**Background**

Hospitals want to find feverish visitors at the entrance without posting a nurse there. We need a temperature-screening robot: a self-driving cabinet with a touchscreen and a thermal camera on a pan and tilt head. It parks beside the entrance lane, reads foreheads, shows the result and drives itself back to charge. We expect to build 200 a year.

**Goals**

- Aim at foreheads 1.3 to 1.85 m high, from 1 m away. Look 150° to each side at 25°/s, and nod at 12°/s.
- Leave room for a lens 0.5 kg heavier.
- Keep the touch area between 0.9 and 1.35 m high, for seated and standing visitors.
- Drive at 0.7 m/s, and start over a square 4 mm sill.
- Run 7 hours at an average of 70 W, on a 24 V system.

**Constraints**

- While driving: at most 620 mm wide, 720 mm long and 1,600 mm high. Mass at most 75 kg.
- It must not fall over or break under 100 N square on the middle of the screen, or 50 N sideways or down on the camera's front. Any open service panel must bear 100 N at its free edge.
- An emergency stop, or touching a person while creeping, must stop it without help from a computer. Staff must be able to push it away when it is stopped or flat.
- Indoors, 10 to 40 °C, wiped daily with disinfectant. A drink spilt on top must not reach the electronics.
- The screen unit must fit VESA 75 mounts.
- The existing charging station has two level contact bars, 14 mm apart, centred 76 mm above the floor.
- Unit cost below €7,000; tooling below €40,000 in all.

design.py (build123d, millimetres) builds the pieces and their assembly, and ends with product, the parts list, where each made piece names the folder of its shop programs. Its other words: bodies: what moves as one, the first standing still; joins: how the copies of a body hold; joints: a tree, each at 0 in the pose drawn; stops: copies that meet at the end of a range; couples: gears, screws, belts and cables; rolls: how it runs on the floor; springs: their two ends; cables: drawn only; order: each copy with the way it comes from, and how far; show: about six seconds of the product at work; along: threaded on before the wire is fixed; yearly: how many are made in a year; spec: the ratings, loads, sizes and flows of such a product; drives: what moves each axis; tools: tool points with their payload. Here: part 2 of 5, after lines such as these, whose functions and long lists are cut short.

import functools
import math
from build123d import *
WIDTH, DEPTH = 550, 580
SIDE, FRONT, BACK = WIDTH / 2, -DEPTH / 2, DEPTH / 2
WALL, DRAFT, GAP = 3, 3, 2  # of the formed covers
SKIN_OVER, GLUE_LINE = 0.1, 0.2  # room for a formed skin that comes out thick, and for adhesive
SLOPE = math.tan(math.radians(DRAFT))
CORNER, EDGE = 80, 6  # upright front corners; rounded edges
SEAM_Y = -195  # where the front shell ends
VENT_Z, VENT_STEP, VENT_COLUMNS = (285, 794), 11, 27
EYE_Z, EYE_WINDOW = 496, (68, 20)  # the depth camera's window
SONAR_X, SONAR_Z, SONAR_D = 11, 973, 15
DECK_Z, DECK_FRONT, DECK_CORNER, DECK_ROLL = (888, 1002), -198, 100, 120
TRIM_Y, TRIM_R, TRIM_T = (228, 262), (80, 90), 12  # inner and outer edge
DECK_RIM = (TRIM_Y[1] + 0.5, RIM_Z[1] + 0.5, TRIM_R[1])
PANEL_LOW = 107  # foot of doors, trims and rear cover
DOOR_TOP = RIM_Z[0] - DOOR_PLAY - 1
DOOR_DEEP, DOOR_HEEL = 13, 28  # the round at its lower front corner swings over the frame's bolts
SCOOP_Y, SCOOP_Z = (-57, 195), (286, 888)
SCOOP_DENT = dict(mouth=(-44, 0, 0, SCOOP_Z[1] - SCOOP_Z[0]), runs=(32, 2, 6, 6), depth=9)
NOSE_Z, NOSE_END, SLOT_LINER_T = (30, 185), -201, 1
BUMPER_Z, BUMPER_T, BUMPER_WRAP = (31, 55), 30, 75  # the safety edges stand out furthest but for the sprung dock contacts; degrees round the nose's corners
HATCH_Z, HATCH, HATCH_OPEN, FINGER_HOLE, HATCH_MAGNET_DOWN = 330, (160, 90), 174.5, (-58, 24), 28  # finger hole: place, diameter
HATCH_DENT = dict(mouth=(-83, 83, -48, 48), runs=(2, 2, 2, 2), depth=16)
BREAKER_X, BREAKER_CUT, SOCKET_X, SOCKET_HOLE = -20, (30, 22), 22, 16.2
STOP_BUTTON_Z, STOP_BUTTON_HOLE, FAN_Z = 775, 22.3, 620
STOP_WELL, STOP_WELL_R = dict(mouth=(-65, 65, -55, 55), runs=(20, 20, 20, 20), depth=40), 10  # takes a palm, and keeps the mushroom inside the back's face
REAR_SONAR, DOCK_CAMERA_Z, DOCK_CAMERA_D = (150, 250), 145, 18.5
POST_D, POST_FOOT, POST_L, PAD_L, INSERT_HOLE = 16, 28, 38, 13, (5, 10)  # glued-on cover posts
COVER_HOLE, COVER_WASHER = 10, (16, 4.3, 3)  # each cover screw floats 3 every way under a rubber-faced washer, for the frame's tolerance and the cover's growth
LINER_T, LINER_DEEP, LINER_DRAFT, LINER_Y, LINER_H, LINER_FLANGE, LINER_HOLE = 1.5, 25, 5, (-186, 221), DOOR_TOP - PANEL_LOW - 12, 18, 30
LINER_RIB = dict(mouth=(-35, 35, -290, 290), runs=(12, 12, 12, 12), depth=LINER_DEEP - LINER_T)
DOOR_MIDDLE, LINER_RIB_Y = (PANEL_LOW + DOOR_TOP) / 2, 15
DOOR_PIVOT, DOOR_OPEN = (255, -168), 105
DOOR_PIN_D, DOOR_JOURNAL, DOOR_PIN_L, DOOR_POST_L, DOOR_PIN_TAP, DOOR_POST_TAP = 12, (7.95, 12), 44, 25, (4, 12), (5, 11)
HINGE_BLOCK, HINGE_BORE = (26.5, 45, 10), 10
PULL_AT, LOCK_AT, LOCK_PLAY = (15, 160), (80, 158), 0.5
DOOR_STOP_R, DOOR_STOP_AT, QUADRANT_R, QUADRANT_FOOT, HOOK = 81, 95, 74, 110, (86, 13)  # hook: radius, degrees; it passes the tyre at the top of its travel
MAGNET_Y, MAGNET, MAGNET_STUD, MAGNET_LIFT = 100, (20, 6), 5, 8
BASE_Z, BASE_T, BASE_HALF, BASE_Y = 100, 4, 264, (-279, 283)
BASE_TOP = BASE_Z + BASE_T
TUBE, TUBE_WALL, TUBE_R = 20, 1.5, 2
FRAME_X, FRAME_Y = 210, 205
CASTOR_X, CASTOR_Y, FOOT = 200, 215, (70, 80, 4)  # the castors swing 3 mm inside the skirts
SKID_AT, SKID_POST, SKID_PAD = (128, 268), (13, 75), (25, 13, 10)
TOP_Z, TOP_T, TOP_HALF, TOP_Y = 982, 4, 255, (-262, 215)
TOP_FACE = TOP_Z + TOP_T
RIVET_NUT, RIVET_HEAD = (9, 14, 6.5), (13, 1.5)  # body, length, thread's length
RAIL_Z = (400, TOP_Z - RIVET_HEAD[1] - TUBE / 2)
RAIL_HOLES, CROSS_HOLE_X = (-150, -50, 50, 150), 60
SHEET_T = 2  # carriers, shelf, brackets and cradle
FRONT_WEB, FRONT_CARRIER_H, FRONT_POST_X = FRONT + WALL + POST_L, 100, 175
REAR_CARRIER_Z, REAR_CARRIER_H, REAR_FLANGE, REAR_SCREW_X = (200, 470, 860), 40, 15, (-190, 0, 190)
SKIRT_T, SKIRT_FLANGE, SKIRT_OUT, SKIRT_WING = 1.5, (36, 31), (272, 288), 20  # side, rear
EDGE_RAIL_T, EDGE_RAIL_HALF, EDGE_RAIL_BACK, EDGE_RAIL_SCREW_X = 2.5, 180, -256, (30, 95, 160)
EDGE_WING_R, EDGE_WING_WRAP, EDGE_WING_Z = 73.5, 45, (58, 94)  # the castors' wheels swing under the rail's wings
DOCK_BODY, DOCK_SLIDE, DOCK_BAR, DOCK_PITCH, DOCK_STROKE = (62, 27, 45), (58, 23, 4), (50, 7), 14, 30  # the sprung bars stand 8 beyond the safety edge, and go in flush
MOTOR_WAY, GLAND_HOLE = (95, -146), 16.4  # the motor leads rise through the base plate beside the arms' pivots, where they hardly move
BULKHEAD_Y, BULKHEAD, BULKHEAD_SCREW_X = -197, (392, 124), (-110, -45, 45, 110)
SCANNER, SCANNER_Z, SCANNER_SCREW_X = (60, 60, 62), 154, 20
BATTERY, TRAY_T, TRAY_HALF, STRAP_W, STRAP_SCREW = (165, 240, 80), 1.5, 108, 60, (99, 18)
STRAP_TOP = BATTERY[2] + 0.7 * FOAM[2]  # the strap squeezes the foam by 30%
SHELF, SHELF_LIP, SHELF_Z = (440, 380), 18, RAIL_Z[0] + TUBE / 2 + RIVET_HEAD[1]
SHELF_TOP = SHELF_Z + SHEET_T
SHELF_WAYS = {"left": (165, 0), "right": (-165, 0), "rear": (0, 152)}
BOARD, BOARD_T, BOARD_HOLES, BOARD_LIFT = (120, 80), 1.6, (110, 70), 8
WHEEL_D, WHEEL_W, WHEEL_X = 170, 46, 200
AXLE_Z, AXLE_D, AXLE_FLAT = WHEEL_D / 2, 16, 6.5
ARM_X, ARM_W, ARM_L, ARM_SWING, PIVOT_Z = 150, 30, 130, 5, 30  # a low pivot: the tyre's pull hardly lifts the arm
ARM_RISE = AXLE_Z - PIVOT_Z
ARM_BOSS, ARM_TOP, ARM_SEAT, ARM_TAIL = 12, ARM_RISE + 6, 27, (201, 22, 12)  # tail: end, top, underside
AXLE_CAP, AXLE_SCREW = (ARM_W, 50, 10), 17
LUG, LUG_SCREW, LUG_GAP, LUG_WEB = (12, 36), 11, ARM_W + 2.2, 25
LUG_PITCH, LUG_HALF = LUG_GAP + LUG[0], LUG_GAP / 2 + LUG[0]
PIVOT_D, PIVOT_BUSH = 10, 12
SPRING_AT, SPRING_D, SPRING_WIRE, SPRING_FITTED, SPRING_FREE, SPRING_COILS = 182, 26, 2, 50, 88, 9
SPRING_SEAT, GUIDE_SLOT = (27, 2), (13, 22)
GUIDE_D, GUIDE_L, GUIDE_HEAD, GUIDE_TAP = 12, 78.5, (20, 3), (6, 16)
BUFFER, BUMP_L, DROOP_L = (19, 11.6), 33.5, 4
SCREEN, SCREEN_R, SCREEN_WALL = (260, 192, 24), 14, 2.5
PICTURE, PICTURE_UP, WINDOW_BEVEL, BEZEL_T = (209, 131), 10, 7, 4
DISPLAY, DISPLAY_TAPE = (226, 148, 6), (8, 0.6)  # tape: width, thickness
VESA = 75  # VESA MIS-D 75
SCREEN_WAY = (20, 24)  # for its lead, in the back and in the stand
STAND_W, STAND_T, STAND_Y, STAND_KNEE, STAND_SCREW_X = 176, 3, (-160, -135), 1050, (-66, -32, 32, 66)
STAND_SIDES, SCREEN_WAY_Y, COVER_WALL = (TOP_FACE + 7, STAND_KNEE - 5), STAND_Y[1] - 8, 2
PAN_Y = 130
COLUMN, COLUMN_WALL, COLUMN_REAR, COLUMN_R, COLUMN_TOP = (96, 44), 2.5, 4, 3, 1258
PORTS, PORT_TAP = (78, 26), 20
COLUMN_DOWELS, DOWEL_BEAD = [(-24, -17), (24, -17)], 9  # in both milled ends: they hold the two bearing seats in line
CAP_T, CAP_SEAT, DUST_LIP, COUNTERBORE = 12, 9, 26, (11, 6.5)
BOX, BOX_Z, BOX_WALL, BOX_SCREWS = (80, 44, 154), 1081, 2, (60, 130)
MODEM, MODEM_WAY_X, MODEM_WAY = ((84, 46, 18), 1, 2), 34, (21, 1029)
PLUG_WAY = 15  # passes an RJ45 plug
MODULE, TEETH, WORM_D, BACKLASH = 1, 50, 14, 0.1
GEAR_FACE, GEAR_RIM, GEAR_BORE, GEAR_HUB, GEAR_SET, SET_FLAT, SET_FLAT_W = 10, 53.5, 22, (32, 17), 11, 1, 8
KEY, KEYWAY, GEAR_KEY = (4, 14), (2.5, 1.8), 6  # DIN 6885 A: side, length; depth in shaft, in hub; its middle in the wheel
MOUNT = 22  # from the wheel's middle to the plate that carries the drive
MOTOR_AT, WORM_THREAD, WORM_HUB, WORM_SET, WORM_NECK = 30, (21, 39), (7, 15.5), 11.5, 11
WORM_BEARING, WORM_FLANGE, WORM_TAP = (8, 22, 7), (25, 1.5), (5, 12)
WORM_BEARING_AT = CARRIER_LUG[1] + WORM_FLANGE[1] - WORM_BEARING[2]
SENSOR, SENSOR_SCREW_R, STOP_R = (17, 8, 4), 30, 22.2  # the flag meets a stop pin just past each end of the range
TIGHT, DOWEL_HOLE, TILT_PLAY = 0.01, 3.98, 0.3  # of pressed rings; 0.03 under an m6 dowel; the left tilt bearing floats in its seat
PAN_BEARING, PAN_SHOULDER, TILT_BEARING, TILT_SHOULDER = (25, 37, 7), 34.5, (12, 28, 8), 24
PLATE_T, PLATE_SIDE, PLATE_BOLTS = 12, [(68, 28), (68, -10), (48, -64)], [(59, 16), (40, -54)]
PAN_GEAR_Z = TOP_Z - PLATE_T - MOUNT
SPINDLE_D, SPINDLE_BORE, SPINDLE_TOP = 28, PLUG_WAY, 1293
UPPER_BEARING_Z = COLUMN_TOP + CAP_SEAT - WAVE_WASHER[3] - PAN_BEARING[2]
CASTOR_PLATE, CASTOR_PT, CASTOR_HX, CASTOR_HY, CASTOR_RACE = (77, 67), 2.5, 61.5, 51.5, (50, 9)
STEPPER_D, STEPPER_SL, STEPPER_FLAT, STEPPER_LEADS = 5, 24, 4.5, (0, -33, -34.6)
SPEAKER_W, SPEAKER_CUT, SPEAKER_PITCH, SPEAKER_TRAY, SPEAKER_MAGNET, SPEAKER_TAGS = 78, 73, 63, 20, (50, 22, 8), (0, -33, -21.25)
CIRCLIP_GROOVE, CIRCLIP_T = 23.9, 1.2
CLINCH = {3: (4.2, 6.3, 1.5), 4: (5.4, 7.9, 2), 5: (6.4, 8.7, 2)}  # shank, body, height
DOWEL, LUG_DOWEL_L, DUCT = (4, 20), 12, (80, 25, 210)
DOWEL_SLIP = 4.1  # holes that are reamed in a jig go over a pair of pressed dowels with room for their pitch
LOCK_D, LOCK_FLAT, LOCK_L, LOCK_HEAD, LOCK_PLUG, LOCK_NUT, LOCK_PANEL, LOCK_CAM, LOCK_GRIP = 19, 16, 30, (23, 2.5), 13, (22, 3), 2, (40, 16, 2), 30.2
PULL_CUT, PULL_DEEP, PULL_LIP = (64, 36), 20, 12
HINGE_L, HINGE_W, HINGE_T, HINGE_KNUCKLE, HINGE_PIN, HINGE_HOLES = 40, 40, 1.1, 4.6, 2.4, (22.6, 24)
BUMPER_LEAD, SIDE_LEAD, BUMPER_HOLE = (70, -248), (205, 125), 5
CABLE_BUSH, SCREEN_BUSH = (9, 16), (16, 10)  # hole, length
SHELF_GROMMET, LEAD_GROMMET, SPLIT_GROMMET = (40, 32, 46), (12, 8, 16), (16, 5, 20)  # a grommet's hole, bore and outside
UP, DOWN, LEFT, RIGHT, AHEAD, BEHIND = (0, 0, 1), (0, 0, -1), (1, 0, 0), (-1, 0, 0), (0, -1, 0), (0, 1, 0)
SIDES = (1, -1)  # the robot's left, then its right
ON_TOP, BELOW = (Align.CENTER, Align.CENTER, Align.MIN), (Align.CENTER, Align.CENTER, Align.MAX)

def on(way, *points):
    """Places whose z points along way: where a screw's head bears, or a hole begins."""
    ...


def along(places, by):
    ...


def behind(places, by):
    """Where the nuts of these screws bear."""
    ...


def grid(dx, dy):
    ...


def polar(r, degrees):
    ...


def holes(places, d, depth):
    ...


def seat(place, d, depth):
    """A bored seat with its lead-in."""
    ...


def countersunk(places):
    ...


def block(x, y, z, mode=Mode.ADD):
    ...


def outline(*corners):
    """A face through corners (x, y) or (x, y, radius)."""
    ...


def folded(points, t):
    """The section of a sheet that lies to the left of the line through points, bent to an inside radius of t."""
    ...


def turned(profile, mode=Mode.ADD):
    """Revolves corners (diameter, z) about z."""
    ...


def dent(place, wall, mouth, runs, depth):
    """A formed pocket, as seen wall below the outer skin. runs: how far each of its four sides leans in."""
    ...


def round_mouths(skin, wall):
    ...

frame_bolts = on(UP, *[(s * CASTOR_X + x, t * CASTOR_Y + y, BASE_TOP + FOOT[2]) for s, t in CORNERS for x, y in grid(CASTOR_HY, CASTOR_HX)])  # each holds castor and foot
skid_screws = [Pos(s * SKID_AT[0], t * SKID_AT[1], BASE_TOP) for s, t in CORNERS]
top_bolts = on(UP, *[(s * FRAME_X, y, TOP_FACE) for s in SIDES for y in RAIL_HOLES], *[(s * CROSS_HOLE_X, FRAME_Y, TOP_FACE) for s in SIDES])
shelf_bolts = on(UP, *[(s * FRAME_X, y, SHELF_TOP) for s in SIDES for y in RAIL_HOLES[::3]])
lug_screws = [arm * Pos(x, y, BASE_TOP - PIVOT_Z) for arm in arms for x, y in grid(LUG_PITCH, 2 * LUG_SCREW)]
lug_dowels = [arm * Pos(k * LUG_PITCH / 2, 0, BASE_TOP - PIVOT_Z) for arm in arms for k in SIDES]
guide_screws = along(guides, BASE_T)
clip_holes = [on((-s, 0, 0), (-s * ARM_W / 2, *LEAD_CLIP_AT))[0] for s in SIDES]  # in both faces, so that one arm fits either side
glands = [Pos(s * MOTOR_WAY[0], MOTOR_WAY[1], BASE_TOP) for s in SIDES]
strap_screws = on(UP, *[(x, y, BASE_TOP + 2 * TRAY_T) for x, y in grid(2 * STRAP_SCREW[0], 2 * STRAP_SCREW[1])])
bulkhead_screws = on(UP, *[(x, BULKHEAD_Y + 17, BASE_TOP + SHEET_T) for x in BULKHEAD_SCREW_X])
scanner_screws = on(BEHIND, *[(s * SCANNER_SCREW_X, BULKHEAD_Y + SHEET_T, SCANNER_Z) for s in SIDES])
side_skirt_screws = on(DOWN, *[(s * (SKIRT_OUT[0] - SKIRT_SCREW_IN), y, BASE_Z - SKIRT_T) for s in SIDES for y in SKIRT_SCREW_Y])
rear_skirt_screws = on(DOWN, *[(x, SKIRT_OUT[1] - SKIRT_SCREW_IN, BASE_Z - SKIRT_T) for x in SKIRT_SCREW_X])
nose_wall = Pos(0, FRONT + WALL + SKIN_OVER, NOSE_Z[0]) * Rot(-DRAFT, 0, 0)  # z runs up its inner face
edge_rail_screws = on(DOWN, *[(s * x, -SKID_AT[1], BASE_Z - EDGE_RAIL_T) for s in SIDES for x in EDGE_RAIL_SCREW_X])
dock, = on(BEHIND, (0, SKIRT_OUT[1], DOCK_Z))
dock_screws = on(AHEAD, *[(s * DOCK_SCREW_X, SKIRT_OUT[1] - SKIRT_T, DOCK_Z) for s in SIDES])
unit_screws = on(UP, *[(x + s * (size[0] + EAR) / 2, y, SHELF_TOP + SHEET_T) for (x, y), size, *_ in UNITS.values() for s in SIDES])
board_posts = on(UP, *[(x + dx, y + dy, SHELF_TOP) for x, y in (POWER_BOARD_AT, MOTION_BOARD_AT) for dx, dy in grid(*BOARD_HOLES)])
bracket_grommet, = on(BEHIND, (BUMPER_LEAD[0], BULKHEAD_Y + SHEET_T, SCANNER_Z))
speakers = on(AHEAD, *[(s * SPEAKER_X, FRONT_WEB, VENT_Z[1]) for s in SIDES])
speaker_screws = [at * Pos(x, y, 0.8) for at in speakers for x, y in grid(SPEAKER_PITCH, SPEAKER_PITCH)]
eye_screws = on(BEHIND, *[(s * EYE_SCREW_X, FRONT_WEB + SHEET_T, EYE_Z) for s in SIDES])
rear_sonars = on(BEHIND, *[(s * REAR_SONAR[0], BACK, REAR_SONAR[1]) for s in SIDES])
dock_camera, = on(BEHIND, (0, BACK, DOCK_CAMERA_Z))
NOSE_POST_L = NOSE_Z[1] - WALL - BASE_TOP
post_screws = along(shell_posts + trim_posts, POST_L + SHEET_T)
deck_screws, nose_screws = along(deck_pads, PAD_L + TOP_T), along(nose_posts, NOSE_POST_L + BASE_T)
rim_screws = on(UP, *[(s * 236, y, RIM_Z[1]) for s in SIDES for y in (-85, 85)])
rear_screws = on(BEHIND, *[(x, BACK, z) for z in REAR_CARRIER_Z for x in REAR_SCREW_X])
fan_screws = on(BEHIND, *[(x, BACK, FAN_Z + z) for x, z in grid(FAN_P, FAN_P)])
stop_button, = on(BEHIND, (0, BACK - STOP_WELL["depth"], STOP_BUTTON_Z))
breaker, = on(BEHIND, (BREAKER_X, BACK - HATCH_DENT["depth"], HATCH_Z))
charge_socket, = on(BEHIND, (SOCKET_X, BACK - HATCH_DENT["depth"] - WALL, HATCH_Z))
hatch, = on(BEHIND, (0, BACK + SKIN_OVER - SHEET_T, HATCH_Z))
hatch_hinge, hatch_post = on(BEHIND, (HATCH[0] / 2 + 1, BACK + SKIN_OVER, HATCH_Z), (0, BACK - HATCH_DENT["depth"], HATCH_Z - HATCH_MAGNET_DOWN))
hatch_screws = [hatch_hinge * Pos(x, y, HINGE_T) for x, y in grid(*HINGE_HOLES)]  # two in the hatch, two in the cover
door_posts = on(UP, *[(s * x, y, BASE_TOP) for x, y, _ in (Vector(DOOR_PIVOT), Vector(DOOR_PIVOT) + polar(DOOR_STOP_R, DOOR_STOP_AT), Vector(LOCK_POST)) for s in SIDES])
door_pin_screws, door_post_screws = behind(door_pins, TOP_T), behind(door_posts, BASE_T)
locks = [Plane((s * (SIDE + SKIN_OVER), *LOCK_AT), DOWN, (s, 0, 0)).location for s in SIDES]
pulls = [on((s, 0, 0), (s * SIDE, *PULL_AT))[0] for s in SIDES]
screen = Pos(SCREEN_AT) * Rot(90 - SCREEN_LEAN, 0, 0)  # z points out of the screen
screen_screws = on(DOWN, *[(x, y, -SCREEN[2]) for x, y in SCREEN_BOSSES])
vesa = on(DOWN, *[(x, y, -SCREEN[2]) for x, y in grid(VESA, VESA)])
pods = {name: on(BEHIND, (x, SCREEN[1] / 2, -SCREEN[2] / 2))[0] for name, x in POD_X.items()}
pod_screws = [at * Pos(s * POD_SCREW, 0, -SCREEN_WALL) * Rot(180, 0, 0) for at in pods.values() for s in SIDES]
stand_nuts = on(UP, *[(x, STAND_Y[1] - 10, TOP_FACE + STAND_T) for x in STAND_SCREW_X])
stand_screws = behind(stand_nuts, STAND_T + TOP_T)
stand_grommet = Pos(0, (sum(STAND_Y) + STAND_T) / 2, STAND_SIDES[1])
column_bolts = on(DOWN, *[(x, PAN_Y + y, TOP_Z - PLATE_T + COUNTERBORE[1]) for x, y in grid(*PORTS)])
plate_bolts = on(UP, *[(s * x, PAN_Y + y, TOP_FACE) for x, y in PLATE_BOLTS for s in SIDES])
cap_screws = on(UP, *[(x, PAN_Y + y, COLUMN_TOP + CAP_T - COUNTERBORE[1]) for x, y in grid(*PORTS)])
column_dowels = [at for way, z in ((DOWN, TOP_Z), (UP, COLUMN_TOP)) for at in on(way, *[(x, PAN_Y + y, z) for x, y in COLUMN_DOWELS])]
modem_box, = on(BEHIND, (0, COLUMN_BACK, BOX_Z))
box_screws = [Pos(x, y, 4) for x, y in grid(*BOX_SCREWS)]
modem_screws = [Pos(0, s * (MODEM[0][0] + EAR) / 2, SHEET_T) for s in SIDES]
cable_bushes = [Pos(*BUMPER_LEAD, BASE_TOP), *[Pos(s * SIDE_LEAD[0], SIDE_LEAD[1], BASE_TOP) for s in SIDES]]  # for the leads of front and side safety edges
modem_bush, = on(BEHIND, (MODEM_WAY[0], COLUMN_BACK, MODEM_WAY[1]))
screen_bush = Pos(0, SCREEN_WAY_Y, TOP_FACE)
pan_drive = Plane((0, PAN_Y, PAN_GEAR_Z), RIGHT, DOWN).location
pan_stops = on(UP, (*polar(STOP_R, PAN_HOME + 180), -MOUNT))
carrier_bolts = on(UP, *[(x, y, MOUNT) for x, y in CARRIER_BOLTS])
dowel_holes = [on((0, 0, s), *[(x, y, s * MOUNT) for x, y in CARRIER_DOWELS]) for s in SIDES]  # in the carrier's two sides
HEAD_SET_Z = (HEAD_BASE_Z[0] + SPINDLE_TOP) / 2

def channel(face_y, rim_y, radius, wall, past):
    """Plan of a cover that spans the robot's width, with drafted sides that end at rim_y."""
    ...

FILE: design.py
def door_body(wall=0, past=0):
    shrink = wall - past * SLOPE
    front, rear, low, top = SEAM_Y + GAP + shrink, TRIM_Y[0] - GAP - shrink, PANEL_LOW + shrink, DOOR_TOP - shrink
    with BuildPart() as body:
        with BuildSketch(Plane.YZ.offset(SIDE - DOOR_DEEP - past)):
            add(outline((front, low, DOOR_HEEL - shrink), (rear, low, 7 - shrink), (rear, top, TRIM_R[0] - GAP - shrink), (front, top, 7 - shrink)))
        extrude(amount=DOOR_DEEP - wall + past, taper=DRAFT)
        fillet(body.faces().sort_by(Axis.X)[-1].edges(), 4 - wall)
        for at in on(LEFT, *[(SIDE, y, SCOOP_Z[0]) for y in SCOOP_Y]):
            add(dent(at, wall, **SCOOP_DENT), mode=Mode.SUBTRACT)
        round_mouths(body.faces().sort_by(Axis.X)[-1], wall)
    return body.part


@functools.cache
def make_left_door():
    with BuildPart() as door:
        add(door_body())
        add(door_body(WALL, 5), mode=Mode.SUBTRACT)
        with BuildSketch(Plane(locks[0]).offset(-SKIN_OVER)) as lock_hole:
            Circle(LOCK_D / 2 + 0.1)
            Rectangle(2 * LOCK_D, LOCK_FLAT + 0.2, mode=Mode.INTERSECT)
            fillet([v for v in lock_hole.vertices() if abs(v.Y) > 1], 2.05)
        with BuildSketch(Plane(pulls[0])):
            RectangleRounded(*PULL_CUT, 4)
        extrude(amount=-WALL, mode=Mode.SUBTRACT)
    return door.part


def make_right_door():
    with BuildPart() as door:
        add(mirror(make_left_door(), Plane.YZ, mode=Mode.PRIVATE))
    return door.part


def liner_outline(inset):
    (front, rear), half, heel, roll = LINER_Y, LINER_H / 2 - inset, DOOR_HEEL - inset, TRIM_R[0] - 8 - inset
    return outline((front + inset, -half, heel), (rear - inset, -half, roll), (rear - inset, half, roll), (front + inset, half, heel))


def liner_body(wall=0, past=0):
    """x counts from the door's inner face."""
    with BuildPart() as body:
        with BuildSketch(Plane.YZ.offset(wall - LINER_T)):
            add(liner_outline(LINER_FLANGE + wall))
        extrude(amount=LINER_T - LINER_DEEP, taper=LINER_DRAFT)
        fillet(body.faces().sort_by(Axis.X)[0].edges(), 5 - wall)
        add(dent(on(RIGHT, (-LINER_DEEP, LINER_RIB_Y, 0))[0], wall, **LINER_RIB), mode=Mode.SUBTRACT)
        round_mouths(body.faces().sort_by(Axis.X)[0], wall)
        with BuildSketch(Plane.YZ.offset(wall - LINER_T)):
            add(liner_outline(-past))
        extrude(amount=5)
        fillet(body.faces().filter_by(Axis.X).filter_by(lambda f: f.inner_wires()).sort_by(Axis.X)[-1].inner_wires()[0].edges(), 2 + wall)
    return body.part


def make_door_liner():
    """Glued in by its flange and its rib, it closes the door to a box that doesn't twist. Turned over, it fits the other door"""
    with BuildPart() as liner:
        add(liner_body())
        add(liner_body(LINER_T, 5), mode=Mode.SUBTRACT)
        holes(on(RIGHT, *[(-LINER_DEEP, y, s * (z - DOOR_MIDDLE)) for y, z in (LOCK_AT, (MAGNET_Y, RAIL_Z[0])) for s in SIDES]), LINER_HOLE, LINER_T)
    return liner.part


def rear_body(wall=0, past=0):
    """Its sides are formed deeper than the stop button's well, and then cut back."""
    with BuildPart() as body:
        with BuildSketch(Plane.XY.offset(PANEL_LOW - past)):
            add(channel(BACK, DECK_RIM[0], EDGE, wall, past + STOP_WELL["depth"] / 2))
        extrude(amount=DECK_Z[0] - 1 - PANEL_LOW + 2 * past)
        add(dent(on(BEHIND, (0, BACK, HATCH_Z))[0], wall, **HATCH_DENT), mode=Mode.SUBTRACT)
        round_mouths(body.faces().sort_by(Axis.Y)[-1], wall)
        add(dent(on(BEHIND, (0, BACK, STOP_BUTTON_Z))[0], wall, **STOP_WELL), mode=Mode.SUBTRACT)
        fillet(body.faces().sort_by(Axis.Y)[-1].inner_wires().sort_by(Axis.Z)[-1].edges(), STOP_WELL_R - wall)
    return body.part


def make_rear_cover():
    with BuildPart() as cover:
        add(rear_body())
        add(rear_body(WALL, 5), mode=Mode.SUBTRACT)
        for s in SIDES:
            block((s * FRAME_X, s * WIDTH), (0, DECK_RIM[0]), (0, DECK_Z[1]), Mode.SUBTRACT)
        holes(rear_screws, COVER_HOLE, WALL)
        holes(fan_screws, 5.5, WALL)
        holes(on(BEHIND, *[(8 * i, BACK, FAN_Z + 8 * k) for i in range(-4, 5) for k in range(-4, 5) if math.hypot(i, k) < 4.5]), 6, WALL)
        holes([stop_button], STOP_BUTTON_HOLE, WALL)
        holes(rear_sonars, SONAR_D, WALL)
        holes([dock_camera], DOCK_CAMERA_D, WALL)
        holes([hatch_post], 4.5, WALL)
        holes(along(hatch_screws[2:], -HINGE_T - SKIN_OVER), 3.4, WALL)
        holes(along([charge_socket], WALL), SOCKET_HOLE, WALL)
        with BuildSketch(Plane(breaker)):
            RectangleRounded(*BREAKER_CUT, 2.2)
        extrude(amount=-WALL, mode=Mode.SUBTRACT)
    return cover.part


def make_hatch():
    with BuildPart() as lid:
        with BuildSketch():
            RectangleRounded(*HATCH, 4)
            with Locations((FINGER_HOLE[0], 0)):
                Circle(FINGER_HOLE[1] / 2, mode=Mode.SUBTRACT)
        extrude(amount=SHEET_T)
        holes([hatch.inverse() * at for at in along(hatch_screws[:2], -HINGE_T)], 3.4, SHEET_T)
    return lid.part


def post_profile(length):
    return [(POST_D - 1, length), (POST_D, length - 0.5), (POST_D, 3), (POST_FOOT, 3), (POST_FOOT, 0)]


def post(length):
    """A foot to glue, a stem, and a hole for a brass insert"""
    with BuildPart() as stem:
        turned([(0, length), *post_profile(length), (0, 0)])
        holes([Pos(0, 0, length)], *INSERT_HOLE)
    return stem.part


def make_cover_post():
    return post(POST_L)


def make_cover_pad():
    return post(PAD_L)


def make_nose_post():
    return post(NOSE_POST_L)


def make_hinge_block():
    with BuildPart() as hinge:
        with BuildSketch():
            skin = SIDE - WALL - LINER_T - GLUE_LINE - DOOR_PIVOT[0]
            add(outline((skin - HINGE_BLOCK[0], -12, 9), (skin, -12), (skin, HINGE_BLOCK[1] - 12), (skin - 8, HINGE_BLOCK[1] - 12, 3), (skin - HINGE_BLOCK[0], 6, 9)))
            Circle(HINGE_BORE / 2, mode=Mode.SUBTRACT)
        extrude(amount=HINGE_BLOCK[2] / 2, both=True)
    return hinge.part


def make_door_quadrant():
    """The door's lower hinge. Its hook meets the stop post far enough from the pivot to bear a hand's push on the open door"""
    skin, (reach, wide) = SIDE - WALL - LINER_T - GLUE_LINE - DOOR_PIVOT[0], HOOK
    face = DOOR_STOP_AT + DOOR_OPEN + math.degrees(math.asin(DOOR_JOURNAL[0] / 2 / DOOR_STOP_R))
    with BuildPart() as quadrant:
        with BuildSketch():
            Circle(QUADRANT_R)
            add(outline((skin - 10, 0), (skin, 0), (skin, QUADRANT_FOOT), (skin - 10, QUADRANT_FOOT, 4)))
            add(outline((0, 0), (*polar(reach, face), 1), (*polar(reach, face + wide), 4)))
            add(outline((skin, -12), (skin, 2 * reach), (-2 * reach, 2 * reach), polar(2 * reach, face + wide), (*polar(72, face + wide), 4), (-58, -22, 4), (-9, -12)), mode=Mode.INTERSECT)
            Circle(HINGE_BORE / 2, mode=Mode.SUBTRACT)
        extrude(amount=HINGE_BLOCK[2] / 2, both=True)
    return quadrant.part


def pivot_profile(length):
    d, journal = DOOR_JOURNAL
    return [(d - 0.8, length), (d, length - 0.4), (d, length - journal), (DOOR_PIN_D, length - journal)]


def pivot(length, tap):
    """A pin that is screwed to its plate through the plate"""
    with BuildPart() as pin:
        turned([(0, length), *pivot_profile(length), (DOOR_PIN_D, 0), (0, 0)])
        holes(on(DOWN, (0, 0, 0)), *tap)
    return pin.part


def make_door_pin():
    return pivot(DOOR_PIN_L, DOOR_PIN_TAP)


def make_door_post():
    return pivot(DOOR_POST_L, DOOR_POST_TAP)


# ================================================================ chassis and frame

def make_base_plate():
    with BuildPart() as plate:
        with BuildSketch(Plane.XY.offset(BASE_Z)):
            add(outline((-BASE_HALF, BASE_Y[0], 70), (BASE_HALF, BASE_Y[0], 70), (BASE_HALF + 3, BASE_Y[1], 5), (-BASE_HALF - 3, BASE_Y[1], 5)))
            for s in SIDES:  # wheel, axle clamp and motor lead
                with Locations((s * WHEEL_X, 0)):
                    RectangleRounded(WHEEL_W + 12, WHEEL_D + 16, 8, mode=Mode.SUBTRACT)
                with Locations((s * ARM_X, 0)):
                    RectangleRounded(84, 76, 8, mode=Mode.SUBTRACT)
            with Locations((0, 190)):  # air inlet, and the way of the dock's lead
                RectangleRounded(220, 100, 20, mode=Mode.SUBTRACT)
            with Locations((0, -75), (0, 75)):  # lightening, under the battery tray
                RectangleRounded(160, 85, 20, mode=Mode.SUBTRACT)
        extrude(amount=BASE_T)
        holes(along(frame_bolts, -FOOT[2]) + skid_screws, 9, BASE_T)
        holes(lug_screws + door_posts, 5.5, BASE_T)
        holes(guide_screws, 6.6, BASE_T)
        holes(lug_dowels, DOWEL_SLIP, BASE_T)
        holes(glands, GLAND_HOLE, BASE_T)
        holes(nose_screws, COVER_HOLE, BASE_T)
        holes(along(strap_screws, -2 * TRAY_T) + along(bulkhead_screws, -SHEET_T), 4, BASE_T)
        holes(along(side_skirt_screws + rear_skirt_screws, -SKIRT_T) + along(edge_rail_screws, -EDGE_RAIL_T), 4, BASE_T)
        holes(cable_bushes, CABLE_BUSH[0], BASE_T)
    return plate.part


def tube(length, plane=Plane.XY, both=False):
    with BuildSketch(plane) as section:
        RectangleRounded(TUBE, TUBE, TUBE_R)
        RectangleRounded(TUBE - 2 * TUBE_WALL, TUBE - 2 * TUBE_WALL, TUBE_R - TUBE_WALL, mode=Mode.SUBTRACT)
    extrude(section.sketch, length / (1 + both), both=both)


UPRIGHT_L, CROSS_RAIL_L, SIDE_RAIL_L = TOP_Z - BASE_TOP - FOOT[2], 2 * FRAME_X - TUBE, 2 * FRAME_Y - TUBE


def make_upright():
    with BuildPart() as upright:
        tube(UPRIGHT_L)
    return upright.part


def make_cross_rail():
    with BuildPart() as rail:
        tube(CROSS_RAIL_L, both=True)
        holes(on(BEHIND, *[(0, TUBE / 2, s * CROSS_HOLE_X) for s in SIDES]), RIVET_NUT[0], TUBE / 2)  # vents for welding; rivet nuts behind the column
    return rail.part


def make_side_rail():
    with BuildPart() as rail:
        tube(SIDE_RAIL_L, Plane.XZ, both=True)
        holes(on(UP, *[(0, y, TUBE / 2) for y in RAIL_HOLES]), RIVET_NUT[0], TUBE / 2)
    return rail.part


def make_foot():
    with BuildPart() as foot:
        with BuildSketch():
            RectangleRounded(*FOOT[:2], 5)
            with GridLocations(CASTOR_HY, CASTOR_HX, 2, 2):
                Circle(9 / 2, mode=Mode.SUBTRACT)
            with Locations(*[(s * (FRAME_X - CASTOR_X), CASTOR_Y - FRAME_Y) for s in SIDES]):
                Circle(7 / 2, mode=Mode.SUBTRACT)  # drains a left or a right upright
        extrude(amount=FOOT[2])
    return foot.part


def carrier(web, end, height):
    """A strip that is welded to the outer faces of two uprights and stands out to a cover."""
    x = (FRAME_X + TUBE / 2 + SHEET_T) * math.copysign(1, web)
    extrude(folded([(x, end), (x, web), (-x, web), (-x, end)], SHEET_T), height / 2, both=True)


def make_front_carrier():
    with BuildPart() as strip:
        carrier(FRONT_WEB, -FRAME_Y, FRONT_CARRIER_H)
        level = Pos(0, 0, -VENT_Z[1])
        holes([level * at for at in speakers], SPEAKER_CUT, SHEET_T)
        holes([level * at for at in along(speaker_screws, -0.8)], CLINCH[3][0], SHEET_T)
        holes([level * at for at in post_screws[4:6]], COVER_HOLE, SHEET_T)
        holes([Pos(0, 0, -EYE_Z) * at for at in eye_screws], 3.4, SHEET_T)
        holes(on(AHEAD, (0, FRONT_WEB, 0)), 16, SHEET_T)  # the depth camera's plug
    return strip.part


def make_rear_carrier():
    """A channel: the uppermost takes a blow on the stop button."""
    web, half = BACK - WALL, REAR_CARRIER_H / 2
    with BuildPart() as strip:
        carrier(web, FRAME_Y, REAR_CARRIER_H - 4 * SHEET_T - 2)
        with BuildSketch(Plane.YZ):
            add(folded([(web - REAR_FLANGE, -half), (web, -half), (web, half), (web - REAR_FLANGE, half)], SHEET_T))
        extrude(amount=FRAME_X + TUBE / 2 - 2 * SHEET_T, both=True)
        level = Pos(0, 0, -REAR_CARRIER_Z[0])
        holes([level * at for at in along(rear_screws[:3], -WALL)], CLINCH[4][0], SHEET_T)
        holes([level * at for at in post_screws[6::2]], COVER_HOLE, SHEET_T)
    return strip.part


def make_top_plate():
    with BuildPart() as plate:
        with BuildSketch(Plane.XY.offset(TOP_Z)):
            add(outline((-TOP_HALF, TOP_Y[0], 60), (TOP_HALF, TOP_Y[0], 60), (TOP_HALF, TOP_Y[1], 5), (-TOP_HALF, TOP_Y[1], 5)))
            with Locations(*[(s * (DOOR_PIVOT[0] - 6), DOOR_PIVOT[1]) for s in SIDES]):
                RectangleRounded(30, 26, 10)
            with Locations((0, -25)):
                RectangleRounded(330, 130, 25, mode=Mode.SUBTRACT)
            with Locations((0, PAN_Y)):
                RectangleRounded(COLUMN[0] + 1, COLUMN[1] + 1, COLUMN_R, mode=Mode.SUBTRACT)
        extrude(amount=TOP_T)
        holes([screen_bush], SCREEN_BUSH[0], TOP_T)
        holes(top_bolts + plate_bolts, 6.6, TOP_T)
        holes(deck_screws, COVER_HOLE, TOP_T)
        holes(stand_screws, 5.5, TOP_T)
        holes(along(rim_screws, -WALL), 4, TOP_T)
        countersunk(door_pin_screws)
    return plate.part


def skirt(plane, out, flange, reach):
    with BuildSketch(plane) as section:
        add(folded([(out, NOSE_Z[0]), (out, BASE_Z), (out - flange, BASE_Z)], SKIRT_T))
    extrude(section.sketch, reach)


def make_left_skirt():
    with BuildPart() as side:
        end = SKIRT_OUT[1] - SKIRT_WING - GAP
        skirt(Plane.XZ.offset(-end), SKIRT_OUT[0], SKIRT_FLANGE[0], end - NOSE_END - GAP)
        holes(side_skirt_screws, 4.5, SKIRT_T)
        holes(along(door_posts, -BASE_T), 11, SKIRT_T)
        holes(on(LEFT, (SKIRT_OUT[0], SIDE_LEAD[1], sum(BUMPER_Z) / 2)), BUMPER_HOLE, SKIRT_T)  # the safety edge's lead
    return side.part


def make_right_skirt():
    with BuildPart() as side:
        add(mirror(make_left_skirt(), Plane.YZ, mode=Mode.PRIVATE))
    return side.part


def make_rear_skirt():
    """Its wings go round the corners, so that no cut edge leads when the robot turns or backs."""
    x, y = SKIRT_OUT
    half = x - SKIRT_FLANGE[0] - 1  # the side skirts' flanges pass outside
    with BuildPart() as rear:
        skirt(Plane.YZ.offset(-half), y, SKIRT_FLANGE[1], 2 * half)
        with BuildSketch(Plane.XY.offset(NOSE_Z[0])):
            add(folded([(x, y - SKIRT_WING), (x, y), (-x, y), (-x, y - SKIRT_WING)], SKIRT_T))
        extrude(amount=BASE_Z - 5 - NOSE_Z[0])
        with BuildSketch(Plane.XY.offset(BASE_Z)):  # for the skids
            with Locations(*[(s * SKID_AT[0], SKID_AT[1] - 10) for s in SIDES]):
                SlotCenterToCenter(20, 18, rotation=90)
        extrude(amount=-SKIRT_T, mode=Mode.SUBTRACT)
        holes(rear_skirt_screws + dock_screws, 4.5, SKIRT_T)
        with BuildSketch(Plane(dock)):
            RectangleRounded(DOCK_BODY[0] + 1, DOCK_BODY[1] + 1, 3)
        extrude(amount=-SKIRT_T, mode=Mode.SUBTRACT)
        holes(on(BEHIND, (BUMPER_LEAD[0], y, sum(BUMPER_Z) / 2)), BUMPER_HOLE, SKIRT_T)
    return rear.part


def make_edge_rail():
    """Lies against the inside of the nose, so that a foot squeezes the safety edge and doesn't fold the nose back."""
    foot, corner, (low, top) = nose_wall.position, SIDE - CORNER, EDGE_WING_Z
    with BuildPart() as rail:
        with BuildSketch(Plane.YZ):
            add(folded([(EDGE_RAIL_BACK, BASE_Z), (foot.Y + (BASE_Z - foot.Z) * SLOPE, BASE_Z), (foot.Y, foot.Z)], EDGE_RAIL_T))
        extrude(amount=EDGE_RAIL_HALF)
        with BuildSketch(Plane(nose_wall).offset(low - foot.Z)):
            with BuildLine():
                outer, inner = ([Vector(corner, EDGE_WING_R) + polar(EDGE_WING_R - t, EDGE_WING_WRAP * k / 2 - 90) for k in range(3)] for t in (0, EDGE_RAIL_T))
                Polyline(outer[0], (0, 0), (0, EDGE_RAIL_T), inner[0])
                ThreePointArc(*outer)
                ThreePointArc(*inner)
                Line(outer[2], inner[2])
            make_face()
        extrude(amount=top - low)
        with BuildSketch(Plane(nose_wall).offset(top - foot.Z)):  # for the skid
            with Locations((SKID_AT[0], 0)):
                Rectangle(SKID_POST[0] + 7, DEPTH)
        extrude(amount=BASE_TOP - top, mode=Mode.SUBTRACT)
        mirror(about=Plane.YZ)
        holes(edge_rail_screws, 4.5, EDGE_RAIL_T)
        holes([nose_wall * on(AHEAD, (BUMPER_LEAD[0], 0, sum(BUMPER_Z) / 2 - foot.Z))[0]], 2 * BUMPER_HOLE, EDGE_RAIL_T)  # the nose's smaller hole keeps the lead off the steel
    return rail.part


def make_scanner_bracket():
    """Carries the laser scanner, and shuts the slot behind it."""
    with BuildPart() as bracket:
        with BuildSketch(Plane.YZ):
            add(folded([(BULKHEAD_Y, BASE_TOP + BULKHEAD[1]), (BULKHEAD_Y, BASE_TOP), (BULKHEAD_Y + 28, BASE_TOP)], SHEET_T))
        extrude(amount=BULKHEAD[0] / 2, both=True)
        for s in SIDES:  # over the castors' bolts and the doors' quadrants
            block((s * 135, s * SIDE), (FRONT, 0), (BASE_Z, BASE_TOP + DOOR_POST_L + 2), Mode.SUBTRACT)
        holes(bulkhead_screws, 4.5, SHEET_T)
        holes(scanner_screws, 4.5, SHEET_T)
        holes(on(BEHIND, (0, BULKHEAD_Y + SHEET_T, SCANNER_Z)), 18, SHEET_T)  # the scanner's plug
        holes([bracket_grommet], LEAD_GROMMET[0], SHEET_T)
    return bracket.part


def make_battery_tray():
    with BuildPart() as tray:
        with BuildSketch(Plane.YZ):
            y = BATTERY[1] / 2 + TRAY_T + 0.5
            add(folded([(-y, 22), (-y, 0), (y, 0), (y, 22)], TRAY_T))
        extrude(amount=TRAY_HALF, both=True)
        holes([Pos(0, 0, -BASE_TOP - TRAY_T) * at for at in strap_screws], 4.5, TRAY_T)
    return tray.part


def make_battery_strap():
    with BuildPart() as strap:
        with BuildSketch(Plane.XZ):
            x, top = BATTERY[0] / 2 + 0.5, STRAP_TOP
            add(folded([(-TRAY_HALF, 0), (-x, 0), (-x, top), (x, top), (x, 0), (TRAY_HALF, 0)], TRAY_T))
        extrude(amount=STRAP_W / 2, both=True)
        holes([Pos(0, 0, -BASE_TOP - TRAY_T) * at for at in strap_screws], 4.5, TRAY_T)
    return strap.part


def make_shelf():
    with BuildPart() as shelf:
        with BuildSketch(Plane.YZ):
            y = SHELF[1] / 2
            add(folded([(-y, SHELF_Z + SHELF_LIP), (-y, SHELF_Z), (y, SHELF_Z), (y, SHELF_Z + SHELF_LIP)], SHEET_T))
        extrude(amount=SHELF[0] / 2, both=True)
        holes(shelf_bolts, 6.6, SHEET_T)
        holes(along(unit_screws, -SHEET_T), CLINCH[4][0], SHEET_T)
        holes(board_posts, 3.4, SHEET_T)
        holes(on(UP, *[(x, y, SHELF_TOP) for x, y in SHELF_WAYS.values()]), SHELF_GROMMET[0], SHEET_T)
    return shelf.part


def circuit_board():
    with BuildPart() as board:
        with BuildSketch():
            Rectangle(*BOARD)
            with Locations(grid(*BOARD_HOLES)):
                Circle(3.2 / 2, mode=Mode.SUBTRACT)
        extrude(amount=BOARD_T)
    return board.part


def make_power_board():
    return circuit_board()


def make_motion_board():
    return circuit_board()


# ================================================================ suspension

def make_swing_arm():
    """About its pivot: the axle's seat lies ARM_L behind and ARM_RISE above, and the spring presses on the tail."""
    start, (end, top, under) = ARM_L + ARM_SEAT, ARM_TAIL
    with BuildPart() as arm:
        with BuildSketch(Plane.YZ):
            add(outline((-ARM_BOSS, ARM_BOSS, 11), (-ARM_BOSS, -ARM_BOSS, 11), (12, -ARM_BOSS, 15), (102, 30, 20), (140, under, 12), (end, under, 3), (end, top, 3),
                        (start, top, 7), (start, ARM_TOP, 2), (ARM_L - ARM_SEAT, ARM_TOP, 8), (6, ARM_BOSS, 20)))
            with Locations((ARM_L, ARM_RISE + AXLE_D / 2)):
                SlotCenterToCenter(AXLE_D, AXLE_D + 0.05, rotation=90, mode=Mode.SUBTRACT)
            Circle(PIVOT_BUSH / 2, mode=Mode.SUBTRACT)
        extrude(amount=ARM_W / 2, both=True)
        holes(on(UP, *[(0, ARM_L + k * AXLE_SCREW, ARM_TOP) for k in SIDES]), 6, 15)
        holes(clip_holes, 4, 10)
        holes([Pos(0, SPRING_AT, top)], *SPRING_SEAT)
        with BuildSketch(Plane.XY.offset(top)):
            with Locations((0, SPRING_AT)):
                SlotOverall(GUIDE_SLOT[1], GUIDE_SLOT[0], rotation=90)
        extrude(amount=under - top, mode=Mode.SUBTRACT)
    return arm.part

def make_axle_cap():
    """Presses on the axle's flat, and stands 0.5 off the arm."""
    with BuildPart() as cap:
        with BuildSketch():
            RectangleRounded(*AXLE_CAP[:2], 4)
            with GridLocations(0, 2 * AXLE_SCREW, 1, 2):
                Circle(6.6 / 2, mode=Mode.SUBTRACT)
        extrude(amount=AXLE_CAP[2])
    return cap.part


def make_pivot_lug():
    """One fork, reamed through both cheeks at once. Two dowels set it square on the base plate, and so set the wheel's toe."""
    top, half = BASE_Z - PIVOT_Z, LUG[1] / 2
    with BuildPart() as lug:
        with BuildSketch(Plane.YZ):
            add(outline((-half, top), (-half, top - 15, 20), (-ARM_BOSS, -ARM_BOSS, 10), (ARM_BOSS, -ARM_BOSS, 10), (half, top - 15, 20), (half, top)))
        extrude(amount=LUG_HALF, both=True)
        for s in SIDES:
            seat(on((s, 0, 0), (s * LUG_HALF, 0, 0))[0], PIVOT_D, LUG_HALF)
        with BuildSketch(Plane.XZ):  # the arm's slot, with its lead-in
            side = [(LUG_GAP / 2 + 1, -ARM_BOSS), (LUG_GAP / 2, 1 - ARM_BOSS), (LUG_GAP / 2, top - LUG_WEB)]
            add(outline(*side, *[(-x, z) for x, z in side[::-1]]))
        extrude(amount=half, both=True, mode=Mode.SUBTRACT)
        holes([Pos(x, y, top) for x, y in grid(LUG_PITCH, 2 * LUG_SCREW)], 5, 12)
        holes([Pos(s * LUG_PITCH / 2, 0, top) for s in SIDES], DOWEL_HOLE, LUG_DOWEL_L - BASE_T + 1)
    return lug.part


PIN_GROOVE = (8, LUG_HALF + 0.1, 1.05)  # diameter, place, width: for DIN 6799 clips
PIN_D, PIN_HALF = PIVOT_D - 0.04, 32


def make_pivot_pin():
    d, (groove, at, wide) = PIN_D, PIN_GROOVE
    with BuildPart() as pin:
        half = [(d, at), (groove, at), (groove, at + wide), (d, at + wide), (d, PIN_HALF - 0.5), (d - 1, PIN_HALF), (0, PIN_HALF)]
        turned(half + [(size, -z) for size, z in half[::-1]])
    return pin.part


GUIDE_PROFILE = [(GUIDE_D - 1, 0), (GUIDE_D, -0.5), (GUIDE_D, -GUIDE_L), (GUIDE_HEAD[0], -GUIDE_L), (GUIDE_HEAD[0], -GUIDE_L - GUIDE_HEAD[1])]


def make_spring_guide():
    with BuildPart() as guide:
        turned([(0, 0), *GUIDE_PROFILE, (0, GUIDE_PROFILE[-1][1])])
        holes([Pos()], *GUIDE_TAP)
    return guide.part


@functools.cache
def sleeve(outside, bore, length):
    with BuildPart() as ring:
        with BuildSketch():
            Circle(outside / 2)
            Circle(bore / 2, mode=Mode.SUBTRACT)
        extrude(amount=length)
    return ring.part


def make_spring():
    return sleeve(SPRING_D, SPRING_D - 2 * SPRING_WIRE, SPRING_FITTED)


def make_bump_stop():
    return sleeve(*BUFFER, BUMP_L)


def make_droop_stop():
    return sleeve(*BUFFER, DROOP_L)


# ================================================================ screen

def make_screen_bezel():
    width, height, deep = SCREEN
    with BuildPart() as bezel:
        with BuildSketch():
            RectangleRounded(width, height, SCREEN_R)
        extrude(amount=SCREEN_WALL - deep)
        fillet(bezel.faces().sort_by(Axis.Z)[-1].edges(), 3)
        with BuildSketch(Plane.XY.offset(-BEZEL_T)):
            RectangleRounded(width - 2 * SCREEN_WALL, height - 2 * SCREEN_WALL, SCREEN_R - SCREEN_WALL)
        extrude(amount=-deep, mode=Mode.SUBTRACT)
        for z, more in ((0, 2 * WINDOW_BEVEL), (1 - BEZEL_T, 0), (-BEZEL_T, 0)):  # bevelled window
            with BuildSketch(Plane((0, PICTURE_UP, z))):
                RectangleRounded(PICTURE[0] + more, PICTURE[1] + more, 2 + more / 4)
        loft(ruled=True, mode=Mode.SUBTRACT)
        with BuildSketch(Plane((0, PICTURE_UP, -BEZEL_T))):  # a kerb locates the display
            Rectangle(DISPLAY[0] + 4, DISPLAY[1] + 4)
            Rectangle(DISPLAY[0] + 0.6, DISPLAY[1] + 0.6, mode=Mode.SUBTRACT)
        extrude(amount=-3)
        with Locations(*along(screen_screws, -SCREEN_WALL)):
            Cylinder(3.5, deep - SCREEN_WALL - BEZEL_T, align=BELOW)
        holes(along(screen_screws, -SCREEN_WALL), 2.3, 10)
        holes(pod_screws, 3.4, SCREEN_WALL)
        holes(pods.values(), 7, SCREEN_WALL)
    return bezel.part


def make_screen_back():
    width, height, deep = SCREEN
    with BuildPart() as back:
        with BuildSketch(Plane.XY.offset(-deep)):
            RectangleRounded(width, height, SCREEN_R)
        extrude(amount=SCREEN_WALL)
        fillet(back.faces().sort_by(Axis.Z)[0].edges(), 1.5)
        with BuildSketch(Plane.XY.offset(SCREEN_WALL - deep)):  # lip and ribs
            RectangleRounded(width - 2 * SCREEN_WALL - 0.6, height - 2 * SCREEN_WALL - 0.6, SCREEN_R - SCREEN_WALL)
            RectangleRounded(width - 2 * SCREEN_WALL - 3.6, height - 2 * SCREEN_WALL - 3.6, SCREEN_R - SCREEN_WALL - 1.5, mode=Mode.SUBTRACT)
            with GridLocations(VESA, 0, 2, 1):
                Rectangle(2, height - 8)
            with GridLocations(0, VESA, 1, 2):
                Rectangle(width - 8, 2)
        extrude(amount=3)
        with Locations(*vesa):
            Cylinder(5.5, 11, align=BELOW)
        holes(vesa, INSERT_HOLE[0], 11)
        holes(screen_screws, 3.2, SCREEN_WALL)
        with Locations((0, 0, -deep)):  # a collar lines the stand's hole, and keeps the lead off the steel
            Cylinder(SCREEN_WAY[1] / 2 - 0.4, STAND_T + 1, align=BELOW)
        holes([Pos(0, 0, SCREEN_WALL - deep)], SCREEN_WAY[0], SCREEN_WALL + STAND_T + 1)
        with BuildSketch(Plane.XY.offset(-deep)):  # vents
            with Locations(*[(s * 82, 62) for s in SIDES]):
                with GridLocations(6, 0, 8, 1):
                    SlotOverall(26, 2, rotation=90)
        extrude(amount=SCREEN_WALL, mode=Mode.SUBTRACT)
    return back.part


def make_screen_stand():
    """An upright channel on a foot; above its knee it leans forward and then up the screen's back."""
    front, rear = STAND_Y
    back = lambda y: (screen * Pos(0, y, -SCREEN[2])).position
    knee = (screen.inverse() * Pos(0, front, STAND_KNEE)).position.Y
    with BuildPart() as stand:
        with BuildSketch(Plane.YZ):
            add(folded([(back(52).Y, back(52).Z), (back(knee).Y, back(knee).Z), (front, STAND_KNEE), (front, TOP_FACE), (rear, TOP_FACE)], STAND_T))
        extrude(amount=STAND_W / 2 - 2 * STAND_T - 1, both=True)
        with BuildSketch(Plane.XY.offset(STAND_SIDES[0])):
            add(folded([(-STAND_W / 2, rear), (-STAND_W / 2, front), (STAND_W / 2, front), (STAND_W / 2, rear)], STAND_T))
        extrude(amount=STAND_SIDES[1] - STAND_SIDES[0])
        holes(stand_nuts, CLINCH[5][0], STAND_T)
        with BuildSketch(Plane((0, rear, TOP_FACE))):  # cable notch
            RectangleRounded(32, 35, 6)
        extrude(amount=STAND_T, mode=Mode.SUBTRACT)
        holes([screen * at for at in along(vesa, STAND_T)], 4.5, STAND_T)
        holes([screen * Pos(0, 0, -SCREEN[2])], SCREEN_WAY[1], STAND_T)
    return stand.part


def make_stand_cover():
    """Bedded in sealant, it shuts the back and the top of the stand's channel"""
    x, front, rear, (low, top) = STAND_W / 2 - STAND_T, STAND_Y[0] + STAND_T, STAND_Y[1], STAND_SIDES
    with BuildPart() as cover:
        with BuildSketch(Plane.XY.offset(low)):
            add(outline((-x, front, STAND_T), (x, front, STAND_T), (x, rear), (-x, rear)))
        extrude(amount=top - low)
        block((COVER_WALL - x, x - COVER_WALL), (front, rear - COVER_WALL), (low, top - COVER_WALL), Mode.SUBTRACT)
        holes([stand_grommet], SPLIT_GROMMET[0], COVER_WALL)
    return cover.part


# ================================================================ column and pan

def column_section():
    with BuildSketch() as section:
        RectangleRounded(*COLUMN, COLUMN_R)
        with BuildSketch(mode=Mode.PRIVATE) as void:
            with Locations((0, (COLUMN_WALL - COLUMN_REAR) / 2)):  # the rear wall takes the modem's screws
                Rectangle(COLUMN[0] - 2 * COLUMN_WALL, COLUMN[1] - COLUMN_WALL - COLUMN_REAR)
            with Locations(grid(PORTS[0] + 6, PORTS[1] + 6)):
                RectangleRounded(17, 17, 5, mode=Mode.SUBTRACT)
            with Locations(*[(x, y - DOWEL_BEAD / 2) for x, y in COLUMN_DOWELS]):
                SlotCenterToCenter(DOWEL_BEAD, DOWEL_BEAD, rotation=90, mode=Mode.SUBTRACT)
            fillet([v for v in void.vertices() if abs(v.X) > COLUMN[0] / 2 - 3 or abs(v.Y) > COLUMN[1] / 2 - COLUMN_REAR - 0.5], 1.5)
        add(void.sketch, mode=Mode.SUBTRACT)
        with Locations(grid(*PORTS)):
            Circle(5 / 2, mode=Mode.SUBTRACT)
    return section.sketch


def make_column():
    with BuildPart() as column:
        with BuildSketch(Plane((0, PAN_Y, TOP_Z))):
            add(column_section())
        extrude(amount=COLUMN_TOP - TOP_Z)
        holes(along(cap_screws, COUNTERBORE[1] - CAP_T) + along(column_bolts, COUNTERBORE[1] - PLATE_T), 6, PORT_TAP)
        holes([modem_box * at for at in along(box_screws, -4) + along(modem_screws, -SHEET_T)], 3, COLUMN_REAR)
        holes([modem_bush], SCREEN_BUSH[0], COLUMN_REAR)
        holes(column_dowels, DOWEL_SLIP, DOWEL[1] / 2 + 2)
    return column.part


def make_column_cap():
    """The upper bearing's outer ring slides in the seat, under a wave washer and a dust lip."""
    with BuildPart() as cap:
        with BuildSketch():
            RectangleRounded(*COLUMN, COLUMN_R)
        extrude(amount=CAP_T)
        seat(on(DOWN, (0, 0, 0))[0], PAN_BEARING[1], CAP_SEAT)
        holes([Pos(0, 0, CAP_T)], DUST_LIP, CAP_T)
        holes([Pos(x, y, CAP_T) for x, y in COLUMN_DOWELS], DOWEL_HOLE, CAP_T)
        with Locations([(x, y, CAP_T) for x, y in grid(*PORTS)]):
            CounterBoreHole(6.6 / 2, COUNTERBORE[0] / 2, COUNTERBORE[1])
    return cap.part


def make_bearing_plate():
    """Carries column, lower bearing and pan drive, which are built up on it on a bench"""
    with BuildPart() as plate:
        with BuildSketch(Plane.XY.offset(-MOUNT)):
            add(outline(*[(s * x, y, 6) for s in SIDES for x, y in PLATE_SIDE[::s]]))
        extrude(amount=-PLATE_T)
        seat(on(DOWN, (0, 0, -MOUNT - PLATE_T))[0], PAN_BEARING[1], PAN_BEARING[2])
        holes([Pos(0, 0, -MOUNT)], PAN_SHOULDER, PLATE_T)
        with Locations([(x, y, -MOUNT) for x, y in grid(*PORTS)]):
            CounterBoreHole(6.6 / 2, COUNTERBORE[0] / 2, COUNTERBORE[1])
        holes(along(carrier_bolts, -2 * MOUNT), 4, PLATE_T)
        holes(pan_stops + behind(dowel_holes[1], 0) + [Pos(x, y, -MOUNT) for x, y in COLUMN_DOWELS], DOWEL_HOLE, PLATE_T)
        holes([pan_drive.inverse() * at for at in along(plate_bolts, -TOP_T)], 6, PLATE_T)
        holes([Pos(SENSOR_SCREW_R, 0, -MOUNT)], 3, PLATE_T)
        holes([Pos(-MODEM_WAY_X, 0, -MOUNT)], PLUG_WAY, PLATE_T)
    return plate.part


CLIP_Z = TOP_Z - PAN_BEARING[2]
SPINDLE_LOW, SPINDLE_SEAT, SPINDLE_EASED = PAN_GEAR_Z - GEAR_HUB[1], PAN_BEARING[0] + TIGHT, PAN_BEARING[0] - 0.02  # each inner ring slides up to its own seat
SPINDLE_FOOT = [(GEAR_BORE - 1, SPINDLE_LOW), (GEAR_BORE - 0.02, SPINDLE_LOW + 0.5), (GEAR_BORE - 0.02, PAN_GEAR_Z + GEAR_FACE / 2), (PAN_BEARING[0] - 1, PAN_GEAR_Z + GEAR_FACE / 2),
                (SPINDLE_EASED, PAN_GEAR_Z + GEAR_FACE / 2 + 0.5), (SPINDLE_EASED, CLIP_Z - 1), (SPINDLE_SEAT, CLIP_Z), (SPINDLE_SEAT, TOP_Z), (SPINDLE_D, TOP_Z)]
SPINDLE_HEAD = [(PAN_BEARING[0] - 1, SPINDLE_TOP), (SPINDLE_EASED, SPINDLE_TOP - 0.5), (SPINDLE_EASED, UPPER_BEARING_Z + 9), (SPINDLE_SEAT, UPPER_BEARING_Z + 8),
                (SPINDLE_SEAT, UPPER_BEARING_Z), (SPINDLE_D, UPPER_BEARING_Z)]
CLIP_GROOVE = (CIRCLIP_GROOVE, 1.3)


def set_flat(d, z):
    block((-d, d), (d / 2 - SET_FLAT, d), (z - SET_FLAT_W / 2, z + SET_FLAT_W / 2), Mode.SUBTRACT)


def key_seat(d, z):
    with BuildSketch(Plane((0, KEYWAY[0] - d / 2, z), UP, AHEAD)) as slot:
        SlotOverall(KEY[1], KEY[0])
    extrude(slot.sketch, KEY[0], mode=Mode.SUBTRACT)


def keyway(d, z, y=0):
    block((-KEY[0] / 2, KEY[0] / 2), (y, y - d / 2 - KEYWAY[1]), z, Mode.SUBTRACT)


def make_spindle():
    with BuildPart() as spindle:
        turned([(SPINDLE_BORE, SPINDLE_LOW), *SPINDLE_FOOT, *SPINDLE_HEAD[::-1], (SPINDLE_BORE, SPINDLE_TOP)])
        turned([(CLIP_GROOVE[0], CLIP_Z), (SPINDLE_D, CLIP_Z), (SPINDLE_D, CLIP_Z - CLIP_GROOVE[1]), (CLIP_GROOVE[0], CLIP_Z - CLIP_GROOVE[1])], Mode.SUBTRACT)
        set_flat(GEAR_BORE, PAN_GEAR_Z - GEAR_SET)
        set_flat(PAN_BEARING[0], HEAD_SET_Z)
        key_seat(GEAR_BORE, PAN_GEAR_Z - GEAR_KEY)
        key_seat(PAN_BEARING[0], HEAD_SET_Z)
    return spindle.part


def make_modem_box():
    width, deep, height = BOX
    with BuildPart() as box:
        with BuildSketch():
            RectangleRounded(width, height, 4)
        extrude(amount=deep)
        fillet(box.faces().sort_by(Axis.Z)[-1].edges(), 3)
        with BuildSketch():
            RectangleRounded(width - 2 * BOX_WALL, height - 2 * BOX_WALL, 2)
        extrude(amount=deep - BOX_WALL, mode=Mode.SUBTRACT)
        with Locations(grid(*BOX_SCREWS)):
            Cylinder(5, deep, align=ON_TOP)
        holes(along(box_screws, deep - 4), 7, deep - 4)
        holes(box_screws, 3.4, 4)
    return box.part


# ================================================================ worm drive, the same for pan and tilt

WORM_TIP, WORM_ROOT = WORM_D + 2 * MODULE, WORM_D - 2.5 * MODULE
WORM_END, WORM_BORE_DEEP = WORM_BEARING_AT + WORM_BEARING[2] - 0.2, STEPPER_SL - WORM_HUB[0] + 2  # a screw clamps the bearing's inner ring
WORM_PROFILE = [(WORM_BEARING[0] - 0.8, WORM_END), (WORM_BEARING[0], WORM_END - 0.4), (WORM_BEARING[0], WORM_BEARING_AT), (WORM_NECK, WORM_BEARING_AT),
                (WORM_NECK, WORM_THREAD[1]), (WORM_TIP - 2, WORM_THREAD[1]), (WORM_TIP, WORM_THREAD[1] - 1), (WORM_TIP, WORM_THREAD[0]), (WORM_NECK, WORM_THREAD[0]),
                (WORM_NECK, WORM_HUB[1]), (WORM_D, WORM_HUB[1]), (WORM_D, WORM_HUB[0])]
